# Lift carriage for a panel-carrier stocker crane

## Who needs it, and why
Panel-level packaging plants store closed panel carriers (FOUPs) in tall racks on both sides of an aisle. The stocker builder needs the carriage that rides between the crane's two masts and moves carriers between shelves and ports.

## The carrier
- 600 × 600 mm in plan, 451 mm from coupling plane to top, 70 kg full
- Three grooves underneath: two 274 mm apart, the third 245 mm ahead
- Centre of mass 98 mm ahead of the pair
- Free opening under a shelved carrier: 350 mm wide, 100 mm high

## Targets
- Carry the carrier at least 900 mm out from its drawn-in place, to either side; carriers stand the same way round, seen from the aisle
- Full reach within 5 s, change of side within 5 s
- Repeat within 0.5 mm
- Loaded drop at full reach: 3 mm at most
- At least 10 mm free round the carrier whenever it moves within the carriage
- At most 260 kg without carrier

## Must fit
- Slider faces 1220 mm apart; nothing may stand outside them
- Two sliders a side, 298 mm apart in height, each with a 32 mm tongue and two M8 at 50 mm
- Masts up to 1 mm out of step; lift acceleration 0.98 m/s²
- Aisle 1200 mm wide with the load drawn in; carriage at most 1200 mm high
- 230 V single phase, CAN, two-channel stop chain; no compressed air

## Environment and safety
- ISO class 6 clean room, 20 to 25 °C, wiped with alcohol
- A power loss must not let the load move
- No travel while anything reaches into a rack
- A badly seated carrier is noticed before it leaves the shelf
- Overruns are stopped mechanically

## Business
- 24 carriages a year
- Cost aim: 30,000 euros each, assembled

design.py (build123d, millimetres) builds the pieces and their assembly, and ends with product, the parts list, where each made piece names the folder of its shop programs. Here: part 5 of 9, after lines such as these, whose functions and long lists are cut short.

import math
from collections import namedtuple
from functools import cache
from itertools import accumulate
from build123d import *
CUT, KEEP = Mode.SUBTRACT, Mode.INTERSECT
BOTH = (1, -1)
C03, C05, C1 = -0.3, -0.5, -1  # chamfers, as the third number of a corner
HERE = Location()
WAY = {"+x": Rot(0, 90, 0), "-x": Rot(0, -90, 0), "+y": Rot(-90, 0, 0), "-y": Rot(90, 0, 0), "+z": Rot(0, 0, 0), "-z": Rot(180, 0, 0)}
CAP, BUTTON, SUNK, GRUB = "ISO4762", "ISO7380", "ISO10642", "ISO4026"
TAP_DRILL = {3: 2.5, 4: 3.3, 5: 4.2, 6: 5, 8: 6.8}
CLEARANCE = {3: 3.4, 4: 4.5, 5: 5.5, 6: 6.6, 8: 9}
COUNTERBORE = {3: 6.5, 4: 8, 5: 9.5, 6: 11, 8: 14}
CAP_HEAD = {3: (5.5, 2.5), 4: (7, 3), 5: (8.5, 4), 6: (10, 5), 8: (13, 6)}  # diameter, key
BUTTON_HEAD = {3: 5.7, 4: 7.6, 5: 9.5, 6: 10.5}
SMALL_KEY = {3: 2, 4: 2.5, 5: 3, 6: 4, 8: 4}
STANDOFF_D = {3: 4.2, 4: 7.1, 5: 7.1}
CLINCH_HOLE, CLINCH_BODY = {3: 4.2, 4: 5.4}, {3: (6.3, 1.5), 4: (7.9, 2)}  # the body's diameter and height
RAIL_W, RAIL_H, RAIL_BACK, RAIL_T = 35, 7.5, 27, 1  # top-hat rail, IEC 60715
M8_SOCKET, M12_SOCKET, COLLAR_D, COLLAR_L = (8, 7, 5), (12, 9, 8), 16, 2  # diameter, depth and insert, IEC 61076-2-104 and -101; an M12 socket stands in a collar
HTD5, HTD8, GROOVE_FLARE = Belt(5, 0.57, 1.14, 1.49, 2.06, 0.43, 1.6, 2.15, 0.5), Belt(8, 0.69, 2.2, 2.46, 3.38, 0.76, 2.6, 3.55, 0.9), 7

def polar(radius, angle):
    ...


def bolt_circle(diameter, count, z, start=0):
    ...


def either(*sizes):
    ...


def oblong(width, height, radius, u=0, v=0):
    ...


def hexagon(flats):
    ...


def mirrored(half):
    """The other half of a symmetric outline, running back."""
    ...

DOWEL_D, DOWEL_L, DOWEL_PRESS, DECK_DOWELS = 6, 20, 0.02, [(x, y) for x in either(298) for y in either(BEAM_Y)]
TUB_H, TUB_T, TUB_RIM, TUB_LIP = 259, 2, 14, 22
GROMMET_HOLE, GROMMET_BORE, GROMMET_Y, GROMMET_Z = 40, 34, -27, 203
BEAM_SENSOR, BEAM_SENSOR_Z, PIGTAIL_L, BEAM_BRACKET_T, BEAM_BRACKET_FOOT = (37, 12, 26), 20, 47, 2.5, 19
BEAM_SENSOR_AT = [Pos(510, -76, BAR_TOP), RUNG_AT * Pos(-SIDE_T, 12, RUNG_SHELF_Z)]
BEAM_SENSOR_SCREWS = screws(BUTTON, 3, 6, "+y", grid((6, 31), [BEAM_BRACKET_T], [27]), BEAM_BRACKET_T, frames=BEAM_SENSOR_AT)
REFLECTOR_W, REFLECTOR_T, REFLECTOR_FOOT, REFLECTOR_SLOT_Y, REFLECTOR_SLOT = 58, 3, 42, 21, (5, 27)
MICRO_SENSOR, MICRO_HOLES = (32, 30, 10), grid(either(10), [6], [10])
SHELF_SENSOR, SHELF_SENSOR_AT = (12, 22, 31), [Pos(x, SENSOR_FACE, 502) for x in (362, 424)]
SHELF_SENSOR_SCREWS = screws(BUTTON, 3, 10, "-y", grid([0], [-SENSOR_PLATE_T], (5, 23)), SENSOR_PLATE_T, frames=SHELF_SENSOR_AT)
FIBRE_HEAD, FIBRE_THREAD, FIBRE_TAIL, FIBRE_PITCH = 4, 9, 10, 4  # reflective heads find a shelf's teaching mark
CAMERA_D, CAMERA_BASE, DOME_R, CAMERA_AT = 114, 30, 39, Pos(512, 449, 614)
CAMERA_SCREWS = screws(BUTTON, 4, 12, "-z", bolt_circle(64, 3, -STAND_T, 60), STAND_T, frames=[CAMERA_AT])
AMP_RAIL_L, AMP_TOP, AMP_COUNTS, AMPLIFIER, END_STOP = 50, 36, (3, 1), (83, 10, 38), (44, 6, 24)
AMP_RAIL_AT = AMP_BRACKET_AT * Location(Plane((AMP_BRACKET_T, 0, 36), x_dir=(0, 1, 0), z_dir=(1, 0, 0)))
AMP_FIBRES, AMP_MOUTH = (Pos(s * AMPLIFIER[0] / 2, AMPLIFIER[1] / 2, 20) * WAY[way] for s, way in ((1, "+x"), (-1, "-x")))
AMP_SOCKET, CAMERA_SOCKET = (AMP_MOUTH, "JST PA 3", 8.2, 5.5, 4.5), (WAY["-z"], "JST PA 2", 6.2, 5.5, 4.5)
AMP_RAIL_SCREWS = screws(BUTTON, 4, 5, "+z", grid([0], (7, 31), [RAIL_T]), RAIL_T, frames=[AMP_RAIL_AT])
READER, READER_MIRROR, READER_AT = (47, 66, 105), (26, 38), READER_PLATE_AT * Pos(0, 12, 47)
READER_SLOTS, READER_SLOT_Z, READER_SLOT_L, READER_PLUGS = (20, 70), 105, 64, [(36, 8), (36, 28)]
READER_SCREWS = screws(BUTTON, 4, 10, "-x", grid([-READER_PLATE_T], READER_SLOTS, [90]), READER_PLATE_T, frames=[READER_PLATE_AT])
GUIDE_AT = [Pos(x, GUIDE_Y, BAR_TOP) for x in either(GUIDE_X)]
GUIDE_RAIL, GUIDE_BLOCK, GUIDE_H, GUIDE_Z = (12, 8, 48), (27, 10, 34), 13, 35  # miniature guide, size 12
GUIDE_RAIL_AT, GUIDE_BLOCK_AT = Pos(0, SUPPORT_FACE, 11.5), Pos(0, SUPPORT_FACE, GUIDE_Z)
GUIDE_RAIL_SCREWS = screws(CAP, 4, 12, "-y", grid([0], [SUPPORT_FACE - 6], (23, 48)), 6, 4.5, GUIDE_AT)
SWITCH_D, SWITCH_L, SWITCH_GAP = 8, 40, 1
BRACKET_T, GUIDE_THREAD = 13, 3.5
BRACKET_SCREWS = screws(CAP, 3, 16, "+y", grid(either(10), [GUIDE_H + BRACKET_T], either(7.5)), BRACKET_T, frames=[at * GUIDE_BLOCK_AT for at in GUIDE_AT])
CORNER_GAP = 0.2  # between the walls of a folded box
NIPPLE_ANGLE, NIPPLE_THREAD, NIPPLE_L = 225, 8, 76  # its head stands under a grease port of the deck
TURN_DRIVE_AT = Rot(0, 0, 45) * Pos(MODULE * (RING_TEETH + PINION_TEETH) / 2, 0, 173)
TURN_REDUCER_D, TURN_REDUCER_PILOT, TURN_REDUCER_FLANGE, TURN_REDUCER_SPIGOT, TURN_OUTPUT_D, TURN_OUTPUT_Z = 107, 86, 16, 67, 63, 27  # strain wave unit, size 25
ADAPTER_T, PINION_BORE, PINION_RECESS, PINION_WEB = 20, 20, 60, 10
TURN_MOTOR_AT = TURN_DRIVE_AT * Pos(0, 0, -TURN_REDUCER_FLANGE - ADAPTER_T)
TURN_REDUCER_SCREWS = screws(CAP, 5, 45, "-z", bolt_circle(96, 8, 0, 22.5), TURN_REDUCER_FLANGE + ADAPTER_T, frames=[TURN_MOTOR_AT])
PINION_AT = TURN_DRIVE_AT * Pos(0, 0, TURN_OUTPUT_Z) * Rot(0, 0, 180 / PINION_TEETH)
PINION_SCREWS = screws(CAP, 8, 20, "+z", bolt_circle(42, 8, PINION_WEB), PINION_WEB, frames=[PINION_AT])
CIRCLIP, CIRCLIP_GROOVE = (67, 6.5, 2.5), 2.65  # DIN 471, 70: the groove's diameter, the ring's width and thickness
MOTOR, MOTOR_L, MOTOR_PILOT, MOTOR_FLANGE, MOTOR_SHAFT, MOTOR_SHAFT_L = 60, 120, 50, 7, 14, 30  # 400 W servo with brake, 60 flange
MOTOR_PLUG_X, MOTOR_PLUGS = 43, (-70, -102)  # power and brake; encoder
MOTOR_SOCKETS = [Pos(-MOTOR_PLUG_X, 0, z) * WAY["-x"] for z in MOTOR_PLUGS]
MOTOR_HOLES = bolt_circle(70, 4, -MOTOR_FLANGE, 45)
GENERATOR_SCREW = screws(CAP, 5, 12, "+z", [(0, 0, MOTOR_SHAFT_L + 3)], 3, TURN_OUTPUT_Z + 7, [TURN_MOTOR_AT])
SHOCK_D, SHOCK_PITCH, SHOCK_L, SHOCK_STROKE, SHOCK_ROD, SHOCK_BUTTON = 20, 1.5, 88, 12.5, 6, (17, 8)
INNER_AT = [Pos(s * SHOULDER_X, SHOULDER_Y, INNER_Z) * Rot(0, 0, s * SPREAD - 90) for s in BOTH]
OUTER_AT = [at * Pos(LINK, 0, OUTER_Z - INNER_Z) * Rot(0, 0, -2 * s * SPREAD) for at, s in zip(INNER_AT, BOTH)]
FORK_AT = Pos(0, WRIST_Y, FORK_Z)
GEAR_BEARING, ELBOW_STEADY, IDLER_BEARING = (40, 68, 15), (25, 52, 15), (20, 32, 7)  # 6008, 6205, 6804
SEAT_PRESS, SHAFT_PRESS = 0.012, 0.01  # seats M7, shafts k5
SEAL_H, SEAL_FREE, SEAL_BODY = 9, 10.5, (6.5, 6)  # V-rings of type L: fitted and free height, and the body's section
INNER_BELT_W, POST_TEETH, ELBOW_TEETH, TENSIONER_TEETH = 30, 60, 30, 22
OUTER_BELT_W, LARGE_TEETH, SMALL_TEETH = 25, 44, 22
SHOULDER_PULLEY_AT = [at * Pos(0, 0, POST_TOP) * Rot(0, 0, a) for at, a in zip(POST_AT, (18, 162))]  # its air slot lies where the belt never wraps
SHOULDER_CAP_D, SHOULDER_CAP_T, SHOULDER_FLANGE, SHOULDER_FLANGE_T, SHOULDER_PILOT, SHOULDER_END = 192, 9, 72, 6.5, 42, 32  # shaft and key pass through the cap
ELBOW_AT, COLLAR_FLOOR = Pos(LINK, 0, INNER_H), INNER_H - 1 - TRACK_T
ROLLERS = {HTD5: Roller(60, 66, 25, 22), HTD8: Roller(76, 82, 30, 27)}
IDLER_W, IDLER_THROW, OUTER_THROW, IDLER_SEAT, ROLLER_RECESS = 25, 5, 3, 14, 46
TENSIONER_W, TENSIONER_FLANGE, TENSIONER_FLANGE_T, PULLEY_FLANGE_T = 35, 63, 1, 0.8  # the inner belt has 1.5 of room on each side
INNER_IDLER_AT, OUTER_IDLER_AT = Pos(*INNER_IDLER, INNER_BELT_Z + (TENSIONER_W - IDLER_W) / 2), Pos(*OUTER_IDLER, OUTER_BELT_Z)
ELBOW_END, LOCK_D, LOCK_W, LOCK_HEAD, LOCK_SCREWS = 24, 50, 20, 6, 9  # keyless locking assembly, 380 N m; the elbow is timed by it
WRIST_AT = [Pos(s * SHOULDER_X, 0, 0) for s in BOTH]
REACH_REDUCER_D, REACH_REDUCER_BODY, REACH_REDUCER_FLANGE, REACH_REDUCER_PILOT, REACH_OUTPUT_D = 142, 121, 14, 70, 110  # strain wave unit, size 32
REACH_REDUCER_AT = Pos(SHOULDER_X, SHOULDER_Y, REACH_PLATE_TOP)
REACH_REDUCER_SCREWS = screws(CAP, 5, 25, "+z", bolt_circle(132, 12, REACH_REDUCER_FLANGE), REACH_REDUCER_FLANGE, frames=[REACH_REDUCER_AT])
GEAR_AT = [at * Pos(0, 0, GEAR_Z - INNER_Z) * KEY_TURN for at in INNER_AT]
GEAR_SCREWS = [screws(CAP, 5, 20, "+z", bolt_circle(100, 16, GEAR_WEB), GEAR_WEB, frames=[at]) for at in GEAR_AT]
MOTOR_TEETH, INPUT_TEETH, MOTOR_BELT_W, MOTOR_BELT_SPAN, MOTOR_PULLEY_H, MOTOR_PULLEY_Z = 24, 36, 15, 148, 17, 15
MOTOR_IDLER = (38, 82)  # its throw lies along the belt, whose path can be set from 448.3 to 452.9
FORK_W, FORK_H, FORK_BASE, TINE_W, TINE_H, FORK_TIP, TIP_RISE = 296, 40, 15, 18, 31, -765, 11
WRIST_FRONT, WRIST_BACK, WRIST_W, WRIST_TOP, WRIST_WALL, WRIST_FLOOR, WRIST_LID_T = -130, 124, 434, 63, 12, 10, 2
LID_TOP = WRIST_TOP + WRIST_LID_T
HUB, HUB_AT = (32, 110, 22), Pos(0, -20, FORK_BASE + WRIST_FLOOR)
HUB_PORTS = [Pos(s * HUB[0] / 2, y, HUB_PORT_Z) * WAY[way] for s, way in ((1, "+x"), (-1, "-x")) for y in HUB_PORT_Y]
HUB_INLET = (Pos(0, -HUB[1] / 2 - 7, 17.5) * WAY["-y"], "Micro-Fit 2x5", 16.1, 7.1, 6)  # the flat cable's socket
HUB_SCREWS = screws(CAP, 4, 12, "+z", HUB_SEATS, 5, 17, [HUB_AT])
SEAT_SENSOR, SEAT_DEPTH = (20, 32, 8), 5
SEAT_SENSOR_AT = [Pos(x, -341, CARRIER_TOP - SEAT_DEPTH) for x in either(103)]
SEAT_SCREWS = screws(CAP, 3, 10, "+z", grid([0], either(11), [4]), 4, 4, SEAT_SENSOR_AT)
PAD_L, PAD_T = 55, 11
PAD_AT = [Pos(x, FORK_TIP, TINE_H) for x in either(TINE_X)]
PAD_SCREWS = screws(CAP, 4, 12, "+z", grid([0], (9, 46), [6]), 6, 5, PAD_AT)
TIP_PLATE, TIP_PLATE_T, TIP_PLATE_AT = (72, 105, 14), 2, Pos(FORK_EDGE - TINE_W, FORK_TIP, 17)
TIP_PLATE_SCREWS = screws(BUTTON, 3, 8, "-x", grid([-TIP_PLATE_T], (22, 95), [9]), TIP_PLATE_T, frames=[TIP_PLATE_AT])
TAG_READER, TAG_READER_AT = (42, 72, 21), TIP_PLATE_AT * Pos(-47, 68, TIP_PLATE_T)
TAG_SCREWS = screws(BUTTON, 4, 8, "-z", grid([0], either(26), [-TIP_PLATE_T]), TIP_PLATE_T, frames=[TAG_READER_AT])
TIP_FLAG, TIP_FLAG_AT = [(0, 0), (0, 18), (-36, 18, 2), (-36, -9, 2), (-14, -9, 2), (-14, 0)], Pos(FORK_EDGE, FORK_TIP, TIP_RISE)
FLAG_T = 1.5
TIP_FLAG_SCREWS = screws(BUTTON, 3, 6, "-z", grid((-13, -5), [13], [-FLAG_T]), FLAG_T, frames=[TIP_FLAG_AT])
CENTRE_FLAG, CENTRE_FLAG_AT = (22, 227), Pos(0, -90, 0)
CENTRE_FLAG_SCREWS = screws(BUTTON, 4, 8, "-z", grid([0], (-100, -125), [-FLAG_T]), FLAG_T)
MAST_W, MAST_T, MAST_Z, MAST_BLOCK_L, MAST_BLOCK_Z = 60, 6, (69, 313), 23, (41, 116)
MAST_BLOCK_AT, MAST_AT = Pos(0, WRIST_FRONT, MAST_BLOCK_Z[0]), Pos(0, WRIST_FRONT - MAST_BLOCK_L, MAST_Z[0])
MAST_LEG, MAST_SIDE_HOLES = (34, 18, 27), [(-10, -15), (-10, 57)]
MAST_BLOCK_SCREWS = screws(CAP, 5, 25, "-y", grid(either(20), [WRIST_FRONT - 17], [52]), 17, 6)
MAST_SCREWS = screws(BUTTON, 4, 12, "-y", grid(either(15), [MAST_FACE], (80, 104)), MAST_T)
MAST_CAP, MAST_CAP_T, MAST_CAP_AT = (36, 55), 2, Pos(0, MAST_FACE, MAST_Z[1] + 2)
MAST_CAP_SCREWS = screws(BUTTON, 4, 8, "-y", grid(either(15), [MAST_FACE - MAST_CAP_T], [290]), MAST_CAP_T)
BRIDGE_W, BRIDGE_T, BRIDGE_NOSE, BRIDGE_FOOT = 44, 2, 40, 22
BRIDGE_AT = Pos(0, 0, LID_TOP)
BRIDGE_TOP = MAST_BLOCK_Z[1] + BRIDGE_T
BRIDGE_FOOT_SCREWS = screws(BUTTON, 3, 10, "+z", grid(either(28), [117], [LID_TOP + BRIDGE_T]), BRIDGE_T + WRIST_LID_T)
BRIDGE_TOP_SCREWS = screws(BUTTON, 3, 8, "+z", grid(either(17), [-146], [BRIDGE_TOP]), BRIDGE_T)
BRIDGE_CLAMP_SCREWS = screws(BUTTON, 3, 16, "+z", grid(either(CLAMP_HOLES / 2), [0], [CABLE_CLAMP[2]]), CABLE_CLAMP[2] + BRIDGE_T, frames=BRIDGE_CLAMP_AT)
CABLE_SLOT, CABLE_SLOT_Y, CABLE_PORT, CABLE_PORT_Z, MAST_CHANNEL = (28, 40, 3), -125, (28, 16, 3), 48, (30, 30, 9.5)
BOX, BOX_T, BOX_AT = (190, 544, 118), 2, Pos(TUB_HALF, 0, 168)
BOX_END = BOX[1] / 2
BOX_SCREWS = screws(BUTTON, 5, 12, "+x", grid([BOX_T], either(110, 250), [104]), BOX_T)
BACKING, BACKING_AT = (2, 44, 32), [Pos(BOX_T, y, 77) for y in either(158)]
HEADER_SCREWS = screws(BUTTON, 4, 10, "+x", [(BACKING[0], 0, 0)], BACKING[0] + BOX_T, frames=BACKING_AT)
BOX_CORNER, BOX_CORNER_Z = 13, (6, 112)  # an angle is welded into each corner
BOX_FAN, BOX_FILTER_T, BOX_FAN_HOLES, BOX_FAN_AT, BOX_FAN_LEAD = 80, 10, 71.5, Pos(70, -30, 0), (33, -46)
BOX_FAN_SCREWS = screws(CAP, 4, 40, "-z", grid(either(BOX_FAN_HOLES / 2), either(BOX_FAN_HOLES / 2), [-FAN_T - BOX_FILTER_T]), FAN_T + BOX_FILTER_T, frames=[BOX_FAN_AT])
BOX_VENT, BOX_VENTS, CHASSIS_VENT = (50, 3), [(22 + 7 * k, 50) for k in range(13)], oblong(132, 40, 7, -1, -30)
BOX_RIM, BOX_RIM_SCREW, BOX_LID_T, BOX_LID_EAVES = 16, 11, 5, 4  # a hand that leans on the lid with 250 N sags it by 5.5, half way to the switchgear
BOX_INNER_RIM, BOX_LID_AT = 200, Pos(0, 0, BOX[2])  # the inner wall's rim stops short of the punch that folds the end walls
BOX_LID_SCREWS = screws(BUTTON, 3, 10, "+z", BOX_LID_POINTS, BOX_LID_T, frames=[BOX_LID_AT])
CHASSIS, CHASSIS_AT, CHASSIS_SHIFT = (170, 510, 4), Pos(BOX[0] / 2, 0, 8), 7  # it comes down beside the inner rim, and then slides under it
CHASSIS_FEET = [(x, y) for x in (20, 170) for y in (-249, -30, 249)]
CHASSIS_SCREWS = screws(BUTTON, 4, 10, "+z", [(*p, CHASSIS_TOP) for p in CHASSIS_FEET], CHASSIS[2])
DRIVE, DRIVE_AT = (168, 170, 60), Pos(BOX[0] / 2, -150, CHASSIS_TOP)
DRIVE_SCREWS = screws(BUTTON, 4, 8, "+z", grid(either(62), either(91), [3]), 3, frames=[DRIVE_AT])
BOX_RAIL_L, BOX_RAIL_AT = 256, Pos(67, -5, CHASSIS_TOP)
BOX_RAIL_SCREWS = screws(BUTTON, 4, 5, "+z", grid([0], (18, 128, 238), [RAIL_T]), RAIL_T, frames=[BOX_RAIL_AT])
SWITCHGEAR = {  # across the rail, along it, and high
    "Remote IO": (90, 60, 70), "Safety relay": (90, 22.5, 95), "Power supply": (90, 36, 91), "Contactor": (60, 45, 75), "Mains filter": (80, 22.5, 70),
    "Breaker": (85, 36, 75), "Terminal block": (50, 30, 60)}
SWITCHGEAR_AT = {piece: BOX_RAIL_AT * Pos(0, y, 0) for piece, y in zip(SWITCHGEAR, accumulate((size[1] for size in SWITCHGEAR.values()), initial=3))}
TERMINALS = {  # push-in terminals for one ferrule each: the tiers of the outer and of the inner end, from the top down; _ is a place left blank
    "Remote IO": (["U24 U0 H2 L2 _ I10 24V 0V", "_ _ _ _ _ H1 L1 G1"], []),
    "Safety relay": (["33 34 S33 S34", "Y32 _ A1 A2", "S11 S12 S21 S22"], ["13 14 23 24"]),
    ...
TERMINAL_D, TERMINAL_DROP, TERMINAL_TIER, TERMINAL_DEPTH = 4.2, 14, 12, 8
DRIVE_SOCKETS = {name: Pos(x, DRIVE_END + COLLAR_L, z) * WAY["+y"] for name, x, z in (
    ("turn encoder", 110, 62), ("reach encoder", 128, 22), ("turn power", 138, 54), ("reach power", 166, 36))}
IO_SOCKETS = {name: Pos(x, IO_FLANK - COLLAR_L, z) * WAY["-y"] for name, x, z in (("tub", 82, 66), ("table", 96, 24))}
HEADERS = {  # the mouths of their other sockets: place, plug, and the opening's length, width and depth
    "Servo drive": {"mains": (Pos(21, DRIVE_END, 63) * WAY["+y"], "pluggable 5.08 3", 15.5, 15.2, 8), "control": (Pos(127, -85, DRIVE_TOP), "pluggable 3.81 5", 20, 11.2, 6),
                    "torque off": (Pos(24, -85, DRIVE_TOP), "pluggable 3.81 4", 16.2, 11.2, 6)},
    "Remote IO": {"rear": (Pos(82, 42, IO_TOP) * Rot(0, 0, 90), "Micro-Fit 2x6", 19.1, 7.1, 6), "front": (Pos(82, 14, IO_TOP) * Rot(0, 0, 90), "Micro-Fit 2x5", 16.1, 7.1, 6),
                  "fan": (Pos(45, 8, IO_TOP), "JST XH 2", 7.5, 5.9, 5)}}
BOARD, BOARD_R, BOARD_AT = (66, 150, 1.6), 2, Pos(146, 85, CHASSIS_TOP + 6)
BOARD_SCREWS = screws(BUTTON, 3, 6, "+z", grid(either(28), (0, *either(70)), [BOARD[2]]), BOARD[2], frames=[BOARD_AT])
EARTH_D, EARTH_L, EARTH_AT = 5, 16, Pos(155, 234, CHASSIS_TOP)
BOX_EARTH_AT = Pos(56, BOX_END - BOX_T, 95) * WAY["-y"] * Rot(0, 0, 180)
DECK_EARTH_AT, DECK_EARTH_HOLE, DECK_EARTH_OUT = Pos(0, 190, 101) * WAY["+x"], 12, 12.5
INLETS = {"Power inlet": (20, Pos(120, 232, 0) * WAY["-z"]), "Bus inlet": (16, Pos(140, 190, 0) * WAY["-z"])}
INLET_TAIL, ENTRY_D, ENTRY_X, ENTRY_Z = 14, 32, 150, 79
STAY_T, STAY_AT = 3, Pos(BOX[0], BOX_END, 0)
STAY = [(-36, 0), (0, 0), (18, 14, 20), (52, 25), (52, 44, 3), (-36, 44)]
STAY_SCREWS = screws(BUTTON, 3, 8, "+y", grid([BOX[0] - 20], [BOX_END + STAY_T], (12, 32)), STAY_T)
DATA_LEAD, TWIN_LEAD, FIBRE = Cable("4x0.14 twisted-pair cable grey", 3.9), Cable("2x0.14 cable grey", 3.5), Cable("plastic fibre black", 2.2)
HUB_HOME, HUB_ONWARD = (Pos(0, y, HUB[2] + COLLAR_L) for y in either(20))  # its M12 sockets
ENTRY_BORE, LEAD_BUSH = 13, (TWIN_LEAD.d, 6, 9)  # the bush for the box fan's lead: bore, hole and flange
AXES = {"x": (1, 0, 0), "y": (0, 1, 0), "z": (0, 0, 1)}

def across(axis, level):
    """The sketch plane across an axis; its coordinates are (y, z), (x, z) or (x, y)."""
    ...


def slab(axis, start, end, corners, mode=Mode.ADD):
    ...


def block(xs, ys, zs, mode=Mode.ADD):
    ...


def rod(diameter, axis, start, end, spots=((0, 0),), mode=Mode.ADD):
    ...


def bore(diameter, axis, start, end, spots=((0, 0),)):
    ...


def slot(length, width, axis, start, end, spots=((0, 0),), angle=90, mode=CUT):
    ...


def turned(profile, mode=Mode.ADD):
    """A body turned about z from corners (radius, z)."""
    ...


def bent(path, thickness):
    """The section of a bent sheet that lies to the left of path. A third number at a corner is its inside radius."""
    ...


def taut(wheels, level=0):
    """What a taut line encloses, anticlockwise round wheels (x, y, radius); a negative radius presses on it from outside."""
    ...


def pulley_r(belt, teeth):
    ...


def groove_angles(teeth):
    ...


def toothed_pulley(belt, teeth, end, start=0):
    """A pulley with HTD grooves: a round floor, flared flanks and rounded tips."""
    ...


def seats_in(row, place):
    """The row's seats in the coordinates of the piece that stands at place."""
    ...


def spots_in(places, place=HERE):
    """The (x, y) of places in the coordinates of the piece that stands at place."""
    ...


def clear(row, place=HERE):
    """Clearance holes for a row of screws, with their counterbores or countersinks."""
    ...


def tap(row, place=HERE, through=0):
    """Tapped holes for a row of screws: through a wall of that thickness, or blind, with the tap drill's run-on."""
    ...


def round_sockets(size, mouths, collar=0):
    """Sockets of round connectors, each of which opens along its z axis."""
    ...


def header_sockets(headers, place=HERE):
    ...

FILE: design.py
@cache
def make_tip_pad():
    with BuildPart() as part:
        slab("z", 0, PAD_T, oblong(TINE_W, PAD_L, 1, 0, PAD_L / 2))
        clear(PAD_SCREWS, PAD_AT[0])
    return part.part


@cache
def make_tip_plate():
    width, length, height = TIP_PLATE
    with BuildPart() as part:
        slab("y", 0, length, bent([(-width, 0), (0, 0), (0, height)], TIP_PLATE_T))
        clear(TIP_PLATE_SCREWS, TIP_PLATE_AT)
        clear(TAG_SCREWS, TIP_PLATE_AT)
    return part.part


@cache
def make_tip_flag():
    with BuildPart() as part:
        slab("z", -FLAG_T, 0, TIP_FLAG)
        clear(TIP_FLAG_SCREWS, TIP_FLAG_AT)
    return part.part


@cache
def make_centre_flag():
    width, length = CENTRE_FLAG
    with BuildPart() as part:
        slab("z", -FLAG_T, 0, oblong(width, length, 2, 0, -length / 2))
        clear(CENTRE_FLAG_SCREWS, CENTRE_FLAG_AT)
    return part.part


@cache
def make_post_block():
    """Carries the back post; the flat cable drops through the channel in its back."""
    (width, length, drop), top = MAST_LEG, MAST_BLOCK_Z[1] - MAST_BLOCK_Z[0]
    with BuildPart() as part:
        block(either(MAST_W / 2), (-MAST_BLOCK_L, 0), (0, top))
        block((MAST_W / 2 - width, MAST_W / 2), (-MAST_BLOCK_L, length - MAST_BLOCK_L), (-drop, 0))
        fillet(part.edges().filter_by(Axis.Z).group_by(Axis.Y)[0].sort_by(Axis.X)[::2], 4)
        slab("z", -drop, top, oblong(*MAST_CHANNEL), CUT)
        bore(TAP_DRILL[4], "x", MAST_W / 2 - 8, MAST_W / 2, MAST_SIDE_HOLES)
        clear(MAST_BLOCK_SCREWS, MAST_BLOCK_AT)
        tap(MAST_SCREWS, MAST_BLOCK_AT)
        tap(BRIDGE_TOP_SCREWS, MAST_BLOCK_AT)
    return part.part


@cache
def make_back_post():
    """Stands behind the carrier and keeps it from tipping towards the wrist."""
    height = MAST_Z[1] - MAST_Z[0]
    with BuildPart() as part:
        slab("y", -MAST_T, 0, oblong(MAST_W, height, 2, 0, height / 2))
        bore(5, "y", -MAST_T, 0, [(x, 68) for x in either(15)])
        clear(MAST_SCREWS, MAST_AT)
        tap(MAST_CAP_SCREWS, MAST_AT, MAST_T)
    return part.part


@cache
def make_post_cap():
    length, height = MAST_CAP
    with BuildPart() as part:
        slab("x", *either(MAST_W / 2), bent([(0, -height), (0, 0), (length, 0)], MAST_CAP_T))
        clear(MAST_CAP_SCREWS, MAST_CAP_AT)
    return part.part


@cache
def make_cable_bridge():
    height, nose = BRIDGE_TOP - LID_TOP, WRIST_BACK + 4
    with BuildPart() as part:
        slab("x", *either(BRIDGE_W / 2), bent([(nose - BRIDGE_FOOT, 0), (nose, 0), (nose, height, BRIDGE_NOSE), (WRIST_FRONT - MAST_BLOCK_L + 2, height)], BRIDGE_T))
        block(either(BRIDGE_W / 2 + 12), (nose - BRIDGE_FOOT, nose - 3 * BRIDGE_T), (0, BRIDGE_T))
        slab("z", height - BRIDGE_T, height, oblong(*CABLE_SLOT, 0, CABLE_SLOT_Y), CUT)
        for row in (BRIDGE_FOOT_SCREWS, BRIDGE_TOP_SCREWS, BRIDGE_CLAMP_SCREWS):
            clear(row, BRIDGE_AT)
    return part.part

# ================================================================ control box
@cache
def make_control_box():
    (width, _, height), t = BOX, BOX_T
    end = [(BOX_END, 0), (BOX_END, height), (BOX_END - BOX_RIM, height)]
    with BuildPart() as part:
        slab("y", *either(BOX_END - 2 * t), bent([(0, height), (0, 0), (width, 0), (width, height)], t))
        block((0, t), either(BOX_INNER_RIM / 2 + t), (height - 2 * t, height), CUT)
        slab("y", *either(BOX_INNER_RIM / 2), bent([(BOX_RIM, height), (0, height), (0, height / 2)], t))
        slab("x", 2 * t, width - 2 * t, bent(mirrored(end) + end, t))
        for s, x in zip(BOTH, (0, width - t)):
            block((x, x + t), either(BOX_END), (3 * t, height - 2 * t))
            block((t + CORNER_GAP, width - t - CORNER_GAP), (s * (BOX_END - t), s * BOX_END), (3 * t, height - 3 * t))
        bore(GROMMET_HOLE + 10, "x", 0, t, [(GROMMET_Y, GROMMET_Z - BOX_AT.position.Z)])
        bore(ENTRY_D, "y", *either(BOX_END), [(ENTRY_X, ENTRY_Z)])
        bore(STANDOFF_D[4], "z", 0, t, CHASSIS_FEET)
        for thread, at in INLETS.values():
            bore(thread + 0.3, "z", 0, t, [(at.position.X, at.position.Y)])
        bore(DECK_EARTH_HOLE, "x", 0, t, [tuple(DECK_EARTH_AT.position)[1:]])
        bore(EARTH_D, "y", BOX_END - t, BOX_END, [tuple(BOX_EARTH_AT.position)[::2]])
        for row in (BOX_SCREWS, HEADER_SCREWS):
            clear(row)
        slot(*BOX_VENT, "y", *either(BOX_END), BOX_VENTS)
        slot(56, 6, "z", 0, t, spots_in(BOX_FAN_AT * Pos(9 * k, 0) for k in range(-3, 4)))
        bore(LEAD_BUSH[1], "z", 0, t, [BOX_FAN_LEAD])
        bore(CLINCH_HOLE[4], "z", 0, t, spots_in(BOX_FAN_SCREWS.seats))
        bore(CLINCH_HOLE[3], "y", BOX_END - t, BOX_END, [(seat.position.X, seat.position.Z) for seat in STAY_SCREWS.seats])
        bore(CLINCH_HOLE[3], "z", height - t, height, [(seat.position.X, seat.position.Y) for seat in BOX_LID_SCREWS.seats])
    return part.part


@cache
def make_box_corner():
    with BuildPart() as part:
        slab("z", 0, BOX_CORNER_Z[1] - BOX_CORNER_Z[0], bent([(0, BOX_CORNER), (0, 0), (BOX_CORNER, 0)], BOX_T))
    return part.part


@cache
def make_backing_plate():
    """Spreads the pull of a screw that holds the tub's header to the box."""
    thickness, width, height = BACKING
    with BuildPart() as part:
        slab("x", 0, thickness, oblong(width, height, 2))
        clear(HEADER_SCREWS, BACKING_AT[0])
    return part.part


@cache
def make_box_lid():
    """Clear, so that the devices' lamps can be read with the box shut."""
    width = BOX[0] + BOX_LID_EAVES
    with BuildPart() as part:
        slab("z", 0, BOX_LID_T, oblong(width, BOX[1], 3, width / 2))
        clear(BOX_LID_SCREWS, BOX_LID_AT)
    return part.part


@cache
def make_mounting_plate():
    width, length, thickness = CHASSIS
    with BuildPart() as part:
        slab("z", 0, thickness, oblong(width, length, 4))
        slab("z", 0, thickness, CHASSIS_VENT, CUT)
        bore(STANDOFF_D[3], "z", 0, thickness, [(seat.position.X, seat.position.Y) for seat in seats_in(BOARD_SCREWS, CHASSIS_AT)])
        for thread, at in INLETS.values():
            bore(2 * thread, "z", 0, thickness, [(at.position.X - CHASSIS_AT.position.X, at.position.Y)])
        bore(EARTH_D, "z", 0, thickness, [tuple(EARTH_AT.position - CHASSIS_AT.position)[:2]])
        clear(CHASSIS_SCREWS, CHASSIS_AT)
        tap(DRIVE_SCREWS, CHASSIS_AT, thickness)
        tap(BOX_RAIL_SCREWS, CHASSIS_AT, thickness)
    return part.part


@cache
def make_cable_stay():
    """The trailing cable is tied to it."""
    with BuildPart() as part:
        slab("y", 0, STAY_T, STAY)
        slot(10, 4, "y", 0, STAY_T, [(x, 33) for x in (20, 42)])
        clear(STAY_SCREWS, STAY_AT)
    return part.part


@cache
def make_sensor_board():
    """Shares out the fused 24 V to the sensors and gathers their signals."""
    width, length, thickness = BOARD
    with BuildPart() as part:
        slab("z", 0, thickness, oblong(width, length, BOARD_R))
        bore(3.2, "z", 0, thickness, [(seat.position.X, seat.position.Y) for seat in seats_in(BOARD_SCREWS, BOARD_AT)])
    return part.part


# ================================================================ bought parts
@cache
def make_screw(head, d, length):
    r, tip = d / 2, min(0.12 * d, 0.6)
    shank = [(0, -length), (r - tip, -length), (r, tip - length)]
    with BuildPart() as part:
        if head == CAP:
            rim, key, top = CAP_HEAD[d][0] / 2, CAP_HEAD[d][1], d
            turned([*shank, (r, 0), (rim, 0), (rim, 0.9 * d), (0.9 * rim, d), (0, d)])
        elif head == BUTTON:
            rim, key, top = BUTTON_HEAD[d] / 2, SMALL_KEY[d], 0.55 * d
            turned([*shank, (r, 0), (rim, 0), (rim, top, 0.5 * rim), (0, top)])
        elif head == SUNK:
            key, top = SMALL_KEY[d], 0
            turned([*shank, (r, -0.62 * d), (1.12 * d, 0), (0, 0)])
        else:
            key, top = r, 0
            turned([*shank, (r, 0), (0, 0)])
        slab("z", top - 0.45 * d, top, hexagon(key), CUT)
    return part.part


@cache
def make_nut(d, flats, height):
    with BuildPart() as part:
        slab("z", 0, height, hexagon(flats))
        bore(d, "z", 0, height)
    return part.part


@cache
def make_sleeve(inside, outside, length):
    with BuildPart() as part:
        rod(outside, "z", 0, length)
        bore(inside, "z", 0, length)
    return part.part


def make_standoff(d, length):
    return make_sleeve(d, STANDOFF_D[d], length)


@cache
def make_clinch_nut(d):
    shank, (body, height) = CLINCH_HOLE[d] / 2, CLINCH_BODY[d]
    with BuildPart() as part:
        turned([(d / 2, -0.9), (shank, -0.9), (shank, 0), (body / 2, 0), (body / 2, height), (d / 2, height)])
    return part.part


@cache
def make_lock_nut():
    with BuildPart() as part:
        slab("z", 0, 2.4, hexagon(5.5))
        turned([(0, 2.4), (2.6, 2.4), (2.6, 4, 0.5), (0, 4)])
        bore(3, "z", 0, 4)
    return part.part


@cache
def make_dowel():
    with BuildPart() as part:
        rod(DOWEL_D, "z", 0, DOWEL_L)
        chamfer(part.edges().filter_by(GeomType.CIRCLE), 0.6)
    return part.part


@cache
def make_key(key):
    width, height, length, _ = key
    with BuildPart() as part:
        slot(length, width, "x", 0, height, mode=Mode.ADD)
    return part.part


@cache
def make_ball_ring(size, outer):
    inside, outside, width = size
    face, split = (outside if outer else inside) / 2, inside / 2 + 0.16 * (outside - inside) + 0.05 * outer
    with BuildPart() as part:
        turned([(face, 0, C03), (split, 0), (split, width), (face, width, C03)])
    return part.part


@cache
def make_roller_ring(size, outer, circle=0, count=0, tapped=False, start=0):
    """One ring of a crossed roller bearing, with its M5 mounting holes."""
    inside, outside, width = size
    face, race = (outside if outer else inside) / 2, (inside + outside) / 4 - (0 if outer else 0.05)
    spots = [p[:2] for p in bolt_circle(circle, count, 0, start)]
    with BuildPart() as part:
        turned([(face, 0, C05), (race, 0), (race, width / 2 - 2), (race + 2, width / 2), (race, width / 2 + 2), (race, width), (face, width, C05)])
        if spots:
            bore(5 if tapped else CLEARANCE[5], "z", 0, width, spots)
        if spots and not tapped:
            bore(COUNTERBORE[5], "z", width - 5.5, width, spots)
    return part.part


@cache
def make_v_ring(shaft):
    """Its back stands on z = 0; the lip, drawn free, presses on a face SEAL_H above. The bore is drawn stretched on its seat: free, it is a tenth smaller."""
    r, (width, height) = shaft / 2 - 0.1, SEAL_BODY
    with BuildPart() as part:
        turned([(r, 0), (r + width, 0), (r + width, height - 1), (r + 2, height - 0.5), (r + width + 0.5, SEAL_FREE - 1), (r + width, SEAL_FREE), (r, height)])
    return part.part


def belt_line(belt, wheels, rise):
    """What a line at rise over a belt's land encloses. The belt runs anticlockwise round wheels (teeth, place); one without teeth is a roller on its back."""
    return taut([(at.position.X, at.position.Y, pulley_r(belt, teeth) + rise if teeth else rise - ROLLERS[belt].d / 2 - belt.back) for teeth, at in wheels])


def belt_teeth(belt, wheels, timed):
    """The pitch line, and where the teeth lie along it: in the grooves of the first wheels, as many as are timed."""
    line = belt_line(belt, wheels, belt.line).wire()
    grooves = [spot for teeth, at in wheels[:timed] for spot in spots_in(at * Pos(polar(pulley_r(belt, teeth) + belt.line, a)) for a in groove_angles(teeth))]
    meshed = sorted(line.param_at_point(spot) for spot in grooves if line.distance_to(spot) < 1e-6)
    runs = [(start, end, round((end - start) * line.length / belt.pitch)) for start, end in zip(meshed, [*meshed[1:], meshed[0] + 1])]  # pitch evened out on each span
    return line, [(start + (end - start) * k / count) % 1 for start, end, count in runs for k in range(count)]


def toothed_belt(belt, width, wheels, timed=2):
    line, teeth = belt_teeth(belt, wheels, timed)
    centre, length = belt.height - belt.tooth, line.length
    slope = math.degrees(math.asin((centre - belt.root) / (belt.tooth + belt.root)))
    root = Vector(polar(belt.tooth + belt.root, slope)[0], belt.root)
    half = [root + polar(belt.root, a) for a in (270, 225, 180 - slope)]
    section = [(-p.X, p.Y) for p in half] + [(0, belt.height)] + [(p.X, p.Y) for p in reversed(half)]
    inward = 90 if Face(line).is_inside(line @ 0.01 + (line % 0.01).rotate(Axis.Z, 90)) else -90
    forms = [[line @ (at := (tooth + u / length) % 1) + (line % at).rotate(Axis.Z, inward) * (belt.line + v) for u, v in section] for tooth in teeth]
    edges = [edge for form, after in zip(forms, [*forms[1:], forms[0]])
             for edge in (*(Edge.make_three_point_arc(*form[k:k + 3]) for k in (0, 2, 4)), Edge.make_line(form[-1], after[0]))]
    with BuildPart() as part:
        extrude(Pos(0, 0, -width / 2) * Face(belt_line(belt, wheels, belt.back).wire(), [Wire(edges)]), width, dir=AXES["z"])
    return part.part


def inner_wheels(k):
    return [(POST_TEETH, INNER_AT[k].inverse() * SHOULDER_PULLEY_AT[k]), (ELBOW_TEETH, ELBOW_AT), (TENSIONER_TEETH, INNER_IDLER_AT)]


def inner_timing(k):
    """How the elbow's pulley and the tensioner are turned on the inner link, for the belt's teeth to lie in their grooves."""
    line, teeth = belt_teeth(HTD8, inner_wheels(k), 1)
    points = [line @ tooth for tooth in teeth]
    for count, at in inner_wheels(k)[1:]:
        ray = min((point - spots_in([at])[0] for point in points), key=lambda ray: ray.length)
        yield Rot(0, 0, math.degrees(math.atan2(ray.Y, ray.X)) - groove_angles(count)[0])


@cache
def make_inner_belt(k):
    return toothed_belt(HTD8, INNER_BELT_W, inner_wheels(k), 1)


@cache
def make_outer_belt(k):
    wrist, elbow = (OUTER_AT[k].inverse() * at for at in (FORK_AT * WRIST_AT[k], INNER_AT[k] * ELBOW_AT))
    return toothed_belt(HTD8, OUTER_BELT_W, [(LARGE_TEETH, wrist), (SMALL_TEETH, elbow), (0, OUTER_IDLER_AT)])


@cache
def make_motor_belt():
    return toothed_belt(HTD5, MOTOR_BELT_W, [(MOTOR_TEETH, Pos(0, MOTOR_BELT_SPAN)), (INPUT_TEETH, HERE), (0, Pos(*MOTOR_IDLER))])


@cache
def make_toothed_idler():
    """It runs inside the belt, on the bearings and the stud of the motor belt's roller."""
    top, (_, seat, width) = IDLER_W / 2, IDLER_BEARING
    foot = top - TENSIONER_W
    with BuildPart() as part:
        toothed_pulley(HTD8, TENSIONER_TEETH, top, foot)
        for z in (foot, top - TENSIONER_FLANGE_T):
            rod(TENSIONER_FLANGE, "z", z, z + TENSIONER_FLANGE_T)
        bore(seat - 3, "z", foot, top)
        for start, end in ((foot, width - top), (top - width, top)):
            bore(seat - SEAT_PRESS, "z", start, end)
    return part.part


@cache
def make_locking_assembly():
    """Its screws draw two cones together, which spread one slit ring into the hub and close another on the shaft."""
    heads = [p[:2] for p in bolt_circle((ELBOW_END + LOCK_D) / 2, LOCK_SCREWS, 0)]
    with BuildPart() as part:
        rod(LOCK_D, "z", LOCK_HEAD, LOCK_HEAD + LOCK_W)
        bore(ELBOW_END - 0.02, "z", LOCK_HEAD, LOCK_HEAD + LOCK_W)
        rod(CAP_HEAD[6][0], "z", 0, LOCK_HEAD, heads)
        for x, y in heads:
            slab("z", 0, LOCK_HEAD / 2, [(x + u, y + v) for u, v in hexagon(CAP_HEAD[6][1])], CUT)
    return part.part


@cache
def make_circlip():
    groove, width, thickness = CIRCLIP
    with BuildPart() as part:
        rod(groove + 2 * width, "z", 0, thickness)
        bore(groove, "z", 0, thickness)
        block((0, groove), either(2), (0, thickness), CUT)
        bore(3, "z", 0, thickness, [polar((groove + width) / 2, a) for a in either(9)])
    return part.part


def keyed_shaft(start, end, key_start, play=0, mode=Mode.ADD):
    rod(MOTOR_SHAFT + play, "z", start, end, mode=mode)
    block((0, MOTOR_SHAFT / 2 + 2 + play), either(2.5), (key_start, end), mode)


@cache
def make_drive_pulley(teeth, flange_z):
    """The two pulleys have their flanges on opposite sides."""
    with BuildPart() as part:
        toothed_pulley(HTD5, teeth, MOTOR_PULLEY_H)
        rod(2 * pulley_r(HTD5, teeth) + 5, "z", flange_z, flange_z + PULLEY_FLANGE_T)
        keyed_shaft(0, MOTOR_PULLEY_H, 0, 0.02, CUT)
        bore(5, "x", -pulley_r(HTD5, teeth), 0, [(0, MOTOR_PULLEY_H / 2)])
    return part.part


@cache
def make_motor_case():
    with BuildPart() as part:
        slab("z", -MOTOR_L, 0, oblong(MOTOR, MOTOR, 5))
        bore(15, "z", -MOTOR_L, -MOTOR_FLANGE, [p[:2] for p in bolt_circle(75, 4, 0, 45)])
        bore(CLEARANCE[5], "z", -MOTOR_FLANGE, 0, [p[:2] for p in MOTOR_HOLES])
        rod(MOTOR_PILOT - 0.02, "z", 0, 3)
        for z in MOTOR_PLUGS:
            block((-MOTOR_PLUG_X, -MOTOR / 2), either(11), (z - 10, z + 10))
        round_sockets(M12_SOCKET, MOTOR_SOCKETS)
        bore(MOTOR_SHAFT + 0.1, "z", -81, 3)
    return part.part


@cache
def make_motor_shaft():
    with BuildPart() as part:
        keyed_shaft(-80, MOTOR_SHAFT_L, 10)
        bore(5, "z", MOTOR_SHAFT_L - 12, MOTOR_SHAFT_L)
    return part.part


@cache
def make_turn_reducer_case():
    with BuildPart() as part:
        rod(TURN_REDUCER_D, "z", -TURN_REDUCER_FLANGE, 0)
        rod(TURN_REDUCER_PILOT - 0.02, "z", 0, TURN_OUTPUT_Z - 1)
        rod(TURN_REDUCER_SPIGOT - 0.02, "z", -TURN_REDUCER_FLANGE - 4, 0)
        bore(TURN_OUTPUT_D + 0.1, "z", 8, TURN_OUTPUT_Z)
        bore(44.1, "z", -TURN_REDUCER_FLANGE - 4, 8)
        clear(TURN_REDUCER_SCREWS, TURN_DRIVE_AT)
    return part.part


@cache
def make_turn_reducer_output():
    with BuildPart() as part:
        rod(TURN_OUTPUT_D, "z", 8.1 - TURN_OUTPUT_Z, 0)
        rod(PINION_BORE - 0.02, "z", 0, 4)
        rod(44, "z", -2.8 - TURN_OUTPUT_Z, 0)
        bore(20, "z", -3 - TURN_OUTPUT_Z, 8 - TURN_OUTPUT_Z)
        clear(GENERATOR_SCREW, PINION_AT)
        tap(PINION_SCREWS, PINION_AT, 12)
    return part.part


@cache
def make_wave_generator():
    with BuildPart() as part:
        rod(44, "z", 16, MOTOR_SHAFT_L + 3)
        rod(26, "z", 10, 16)
        keyed_shaft(10, MOTOR_SHAFT_L, 10, 0.02, CUT)
        clear(GENERATOR_SCREW, TURN_MOTOR_AT)
    return part.part


@cache
def make_reach_reducer_case():
    with BuildPart() as part:
        rod(REACH_REDUCER_D, "z", 0, REACH_REDUCER_FLANGE)
        rod(REACH_REDUCER_BODY, "z", 0, 46)
        rod(REACH_REDUCER_PILOT - 0.02, "z", -8, 0)
        bore(90.1, "z", 24, 46)
        bore(MOTOR_SHAFT + 0.1, "z", -8, 24)
        clear(REACH_REDUCER_SCREWS, REACH_REDUCER_AT)
    return part.part


@cache
def make_reach_reducer_output():
    with BuildPart() as part:
        rod(REACH_OUTPUT_D, "z", -11, 0)
        rod(90, "z", -33.9, 0)
        rod(SHOULDER_END - 0.02, "z", 0, 2)
        tap(GEAR_SCREWS[0], GEAR_AT[0], 10)
    return part.part


@cache
def make_reach_reducer_input():
    with BuildPart() as part:
        keyed_shaft(-23.5, MOTOR_SHAFT_L, 10)
    return part.part


@cache
def make_bumper(diameter, height, stud_length):
    with BuildPart() as part:
        turned([(0, -stud_length), (3, -stud_length), (3, 0), (diameter / 2, 0), (diameter / 2, height, 1.5), (0, height)])
    return part.part


@cache
def make_shock_absorber():
    """Its button stands out by the stroke, and sinks into the nose of the threaded body; the rod is drawn fixed."""
    (button, height), body, stem = (SHOCK_BUTTON[0] / 2, SHOCK_BUTTON[1]), SHOCK_D / 2, SHOCK_ROD / 2
    with BuildPart() as part:
        turned([(0, 0), (button, 0, 1), (button, -height), (stem, -height), (stem, -SHOCK_STROKE - height), (button + 0.2, -SHOCK_STROKE - height), (button + 0.2, -SHOCK_STROKE),
                (body, -SHOCK_STROKE), (body, -SHOCK_L, C1), (0, -SHOCK_L)])
        for s in BOTH:
            block((s * (body - 1), s * body), either(body), (-SHOCK_L, 8 - SHOCK_L), CUT)
    return part.part


@cache
def make_proximity_switch():
    with BuildPart() as part:
        rod(SWITCH_D, "z", -SWITCH_L, 0)
    return part.part


@cache
def make_guide_rail():
    width, height, length = GUIDE_RAIL
    with BuildPart() as part:
        block(either(width / 2), (0, height), (0, length))
        bore(2, "z", 0, length, [(x, 5.5) for x in either(width / 2)])
        tap(GUIDE_RAIL_SCREWS, GUIDE_AT[0] * GUIDE_RAIL_AT, height)
    return part.part


@cache
def make_guide_block():
    width, height, length = GUIDE_BLOCK
    with BuildPart() as part:
        block(either(width / 2), (GUIDE_H - height, GUIDE_H), either(length / 2))
        block(either(GUIDE_RAIL[0] / 2 + 0.05), (0, GUIDE_RAIL[1] + 0.05), either(length / 2), CUT)
        rod(1.9, "z", *either(length / 2), [(x, 5.5) for x in either(GUIDE_RAIL[0] / 2)])
        tap(BRACKET_SCREWS, GUIDE_AT[0] * GUIDE_BLOCK_AT, GUIDE_THREAD)
    return part.part


@cache
def make_dome_camera():
    with BuildPart() as part:
        turned([(0, 0), (CAMERA_D / 2, 0), (CAMERA_D / 2, CAMERA_BASE, 3), (DOME_R + 3, CAMERA_BASE + 10), (0, CAMERA_BASE + 10)])
        with Locations((0, 0, CAMERA_BASE + 13)):
            Sphere(DOME_R)
        tap(CAMERA_SCREWS, CAMERA_AT, 9)
        header_sockets([CAMERA_SOCKET])
    return part.part


@cache
def make_code_reader():
    """Scanner, slanted mirror hood and plug hood."""
    (width, length, height), (top, foot) = READER, READER_MIRROR
    with BuildPart() as part:
        slab("z", 0, height, oblong(width, length, 3, width / 2, length / 2))
        slab("x", 3, width - 1, [(length - 3, 0), (length + foot, 0), (length + top, height - 1), (length - 3, height - 1)])
        slab("z", 0, height, [(3, length + top - 7), (3, length + foot), (foot - top + 10, length + foot)], CUT)
        block((0, width), (length + (top + foot) / 2 - 1, length + foot), (height / 2, height / 2 + 1), CUT)
        slab("y", 0, 1, oblong(width - 16, height - 32, 2, width / 2 + 3, height / 2 + 10), CUT)
        block((width - 1, width), (3, length - 5), (0, 13), CUT)
        slab("x", width - 1, width, oblong(length - 14, height - 22, 2, length / 2, height / 2 + 7), CUT)
        slab("z", height - 1, height, oblong(width - 14, length - 14, 2, width / 2, length / 2), CUT)
        block((4, width - 4), (-4, 0), (0, 18))
        rod(12, "z", -10, 0, READER_PLUGS)
        tap(READER_SCREWS, READER_AT, 7)
    return part.part


@cache
def make_beam_sensor(pigtail=True):
    """With its pigtail and M8 plug, or with a lead of its own that leaves downward."""
    length, width, height = BEAM_SENSOR
    top = BEAM_SENSOR_Z + height
    with BuildPart() as part:
        slab("y", -width, 0, oblong(length, height, 2, length / 2, top - height / 2))
        block((length - 12, length - 3), (2 - width, -2), (top, top + 2))
        if pigtail:
            with BuildLine(across("y", -width / 2)) as lead:
                Spline((length - 2, BEAM_SENSOR_Z + 4), (length + 20, BEAM_SENSOR_Z - 5), tangents=((1, 0), (1, 0)))
            with BuildSketch(across("x", length - 2)):
                with Locations((-width / 2, BEAM_SENSOR_Z + 4)):
                    Circle(2)
            sweep(path=lead.line)
            rod(8, "x", length + 18, length + PIGTAIL_L, [(-width / 2, BEAM_SENSOR_Z - 5)])
            rod(12, "x", length + 27, length + 41, [(-width / 2, BEAM_SENSOR_Z - 5)])
        tap(BEAM_SENSOR_SCREWS, BEAM_SENSOR_AT[0], 6)
    return part.part


@cache
def make_reflector(height):
    with BuildPart() as part:
        slab("x", -1, 0, oblong(REFLECTOR_W - 3, height - 1 - REFLECTOR_FOOT, 1, 0, (height - 1 + REFLECTOR_FOOT) / 2))
    return part.part


@cache
def make_shelf_sensor():
    width, length, height = SHELF_SENSOR
    with BuildPart() as part:
        slab("x", *either(width / 2), [(0, 0), (length, 0, 2), (length, height, 4), (0, height)])
        bore(7, "y", length - 1, length, [(0, 10), (0, 20)])
        tap(SHELF_SENSOR_SCREWS, SHELF_SENSOR_AT[0], 7)
    return part.part


@cache
def make_fibre_head():
    with BuildPart() as part:
        rod(FIBRE_HEAD, "z", -FIBRE_THREAD, FIBRE_TAIL)
        slab("z", 0, 3, hexagon(7))
        bore(1, "z", -FIBRE_THREAD, 0.3 - FIBRE_THREAD, [(x, 0) for x in either(0.7)])
    return part.part


@cache
def make_micro_sensor(prongs):
    width, length, height = MICRO_SENSOR
    with BuildPart() as part:
        slab("z", 0, height, oblong(width, length, 2, 0, length / 2))
        for s in BOTH:
            block((s * 4, s * 11), *prongs)
        rod(height - 1, "x", -width / 2 - 12, 0, [(length / 2 + 3, height / 2)])  # its setting knob
        bore(CLEARANCE[3], "z", 0, height, [p[:2] for p in MICRO_HOLES])
    return part.part


@cache
def make_seat_sensor():
    width, length, height = SEAT_SENSOR
    with BuildPart() as part:
        slab("z", 0, height, oblong(width, length, 4))
        rod(9, "z", height, height + 1.5)
        clear(SEAT_SCREWS, SEAT_SENSOR_AT[0])
    return part.part


@cache
def make_tag_reader():
    """Its top has the sensing face, a seam and two sunk corner holes; its end and its flanks have sunk panels."""
    width, length, height = TAG_READER
    corners = [(x, length / 2 - 6) for x in either(width / 2 - 6)]
    with BuildPart() as part:
        slab("z", 0, height, oblong(width, length, 5))
        slab("z", height - 1, height, oblong(width - 6, 30, 6, 0, -2), CUT)
        block(either(width / 2), (20, 21), (height - 1, height), CUT)
        bore(COUNTERBORE[3], "z", height - 4, height, corners)
        bore(TAP_DRILL[3], "z", height - 4, height, [(x, -y) for x, y in corners])
        block(either(width / 2 - 7), (-length / 2, 1 - length / 2), (2, height - 3), CUT)
        for s in BOTH:
            block((s * width / 2, s * (width / 2 - 1)), either(18), (2, height - 3), CUT)
        tap(TAG_SCREWS, TAG_READER_AT, 8)
    return part.part


@cache
def make_breather():
    with BuildPart() as part:
        turned([(2, -9), (4, -9), (4, 0), (4.5, 0), (4.5, 18), (6, 18), (6, 32, 2), (0, 32), (0, 28), (2, 28)])
        slab("z", 0, 6, hexagon(13))
        bore(4, "z", 0, 6)
    return part.part

@cache
def make_grease_nipple():
    """Cone head to DIN 71412 on an extension, angled upward."""
    with BuildPart() as part:
        rod(6, "z", -NIPPLE_THREAD, 0)
        slab("z", 0, NIPPLE_L + 5, hexagon(9))
        rod(4.5, "x", -10, 0, [(0, NIPPLE_L)])
        with Locations((-10, 0, NIPPLE_L)):
            Sphere(3.25)
        bore(2.5, "z", -NIPPLE_THREAD, NIPPLE_L)
    return part.part


def hub_body():
    width, length, height = HUB
    slab("z", 0, height, oblong(width, length, 5))
    round_sockets(M8_SOCKET, HUB_PORTS)
    clear(HUB_SCREWS, HUB_AT)


@cache
def make_sensor_hub():
    with BuildPart() as part:
        hub_body()
        block(either(11), (-HUB[1] / 2, HUB_INLET[0].position.Y), (0, HUB[2]))
        header_sockets([HUB_INLET])
    return part.part


@cache
def make_switch_hub():
    with BuildPart() as part:
        hub_body()
        round_sockets(M12_SOCKET, [HUB_HOME, HUB_ONWARD], COLLAR_L)
    return part.part


@cache
def make_angled_plug(plug):
    """Its nut screws on to the unit's thread, which ends at z = 0; the cable leaves along +x."""
    r, boot = plug.d / 2, 0.6 * plug.d
    with BuildPart() as part:
        turned([(0, 0), (plug.thread / 2, 0), (plug.thread / 2, -plug.depth), (r, -plug.depth, C03), (r, 1), (r - 0.5, 1), (r - 0.5, plug.height, 1.5), (0, plug.height)])
        rod(boot, "x", 0, plug.boot, [(0, plug.cable)])
        chamfer(part.edges().sort_by(Axis.X)[-1], 1)
    return part.part


def hat_rail(length, row, place):
    half = [(RAIL_BACK / 2, 0), (RAIL_BACK / 2, RAIL_H - RAIL_T), (RAIL_W / 2, RAIL_H - RAIL_T), (RAIL_W / 2, RAIL_H), (RAIL_BACK / 2 - RAIL_T, RAIL_H), (RAIL_BACK / 2 - RAIL_T, RAIL_T)]
    with BuildPart() as part:
        slab("y", 0, length, half + mirrored(half))
        clear(row, place)
    return part.part


@cache
def make_amplifier_rail():
    return hat_rail(AMP_RAIL_L, AMP_RAIL_SCREWS, AMP_RAIL_AT)


@cache
def make_box_rail():
    return hat_rail(BOX_RAIL_L, BOX_RAIL_SCREWS, BOX_RAIL_AT)


def terminals(piece):
    """The mouths of a rail device's terminals, by their marks, in its own coordinates."""
    length, width, height = SWITCHGEAR[piece]
    return {mark: Pos(s * length / 2, width * (k + 0.5) / len(tier.split()), height - TERMINAL_DROP - TERMINAL_TIER * level) * WAY[way]
            for s, way, tiers in zip(BOTH, ("+x", "-x"), TERMINALS[piece]) for level, tier in enumerate(tiers) for k, mark in enumerate(tier.split()) if mark != "_"}


@cache
def make_rail_device(size):
    """A housing that clips over a top-hat rail."""
    length, width, height = size
    lip, edge = RAIL_H - RAIL_T, RAIL_W / 2
    half = [(edge, RAIL_H), (edge, lip), (edge - 2, lip), (edge - 2, 4), (length / 2, 4), (length / 2, height - 6), (length / 2 - 10, height - 5), (length / 2 - 12, height)]
    with BuildPart() as part:
        slab("y", 0, width, half + mirrored(half))
        chamfer(part.edges().filter_by(Axis.X).group_by(Axis.Z)[-1], 1)
    return part.part


@cache
def make_fibre_amplifier():
    with BuildPart() as part:
        add(make_rail_device(AMPLIFIER))
        header_sockets([AMP_SOCKET])
        round_sockets((FIBRE.d, TERMINAL_DEPTH, 0), [AMP_FIBRES * Pos(x, 0) for x in either(FIBRE_PITCH / 2)])
    return part.part


@cache
def make_switchgear(piece):
    with BuildPart() as part:
        add(make_rail_device(SWITCHGEAR[piece]))
        round_sockets((TERMINAL_D, TERMINAL_DEPTH, 0), terminals(piece).values())
    return part.part


@cache
def make_breaker():
    _, width, height = SWITCHGEAR["Breaker"]
    with BuildPart() as part:
        add(make_switchgear("Breaker"))
        slab("y", 4, width - 4, [(-8, height), (4, height), (10, height + 10, 1.5), (5, height + 13, 1.5)])
    return part.part


@cache
def make_remote_io():
    """The cables from the tub plug into its flank, the sensor board's and the fan's into its top."""
    place = SWITCHGEAR_AT["Remote IO"]
    with BuildPart() as part:
        add(make_switchgear("Remote IO"))
        round_sockets(M12_SOCKET, [place.inverse() * at for at in IO_SOCKETS.values()], COLLAR_L)
        header_sockets(HEADERS["Remote IO"].values(), place)
    return part.part


@cache
def make_servo_drive():
    width, length, height = DRIVE
    with BuildPart() as part:
        block(either(width / 2), either(length / 2), (0, height))
        block(either(width / 2 - 14), either(length / 2 + 12), (0, 3))
        for k in range(-7, 8):
            block((10 * k - 3, 10 * k + 3), (-length / 2, 0), (height - 15, height), CUT)
        round_sockets(M12_SOCKET, [DRIVE_AT.inverse() * at for at in DRIVE_SOCKETS.values()], COLLAR_L)
        header_sockets(HEADERS["Servo drive"].values(), DRIVE_AT)
        clear(DRIVE_SCREWS, DRIVE_AT)
    return part.part


@cache
def make_inlet(thread):
    with BuildPart() as part:
        slab("z", 0, 4, hexagon(thread + 5))
        rod(thread, "z", -INLET_TAIL, 20)
        bore(thread - 4, "z", 8, 20)
        rod(thread / 10, "z", 8, 17, [polar(thread / 5, 90 * k) for k in range(4)])  # contacts
    return part.part


@cache
def make_grommet(hole, inside):
    r = hole / 2
    with BuildPart() as part:
        turned([(inside / 2, -TUB_T - 2), (r + 2, -TUB_T - 2), (r + 2, -TUB_T), (r, -TUB_T), (r, 0), (r + 4, 0), (r + 4, 3), (inside / 2, 3)])
    return part.part


@cache
def make_blind_grommet():
    with BuildPart() as part:
        add(make_grommet(GROMMET_HOLE, GROMMET_BORE))
        rod(GROMMET_HOLE, "z", 1, 3)
    return part.part
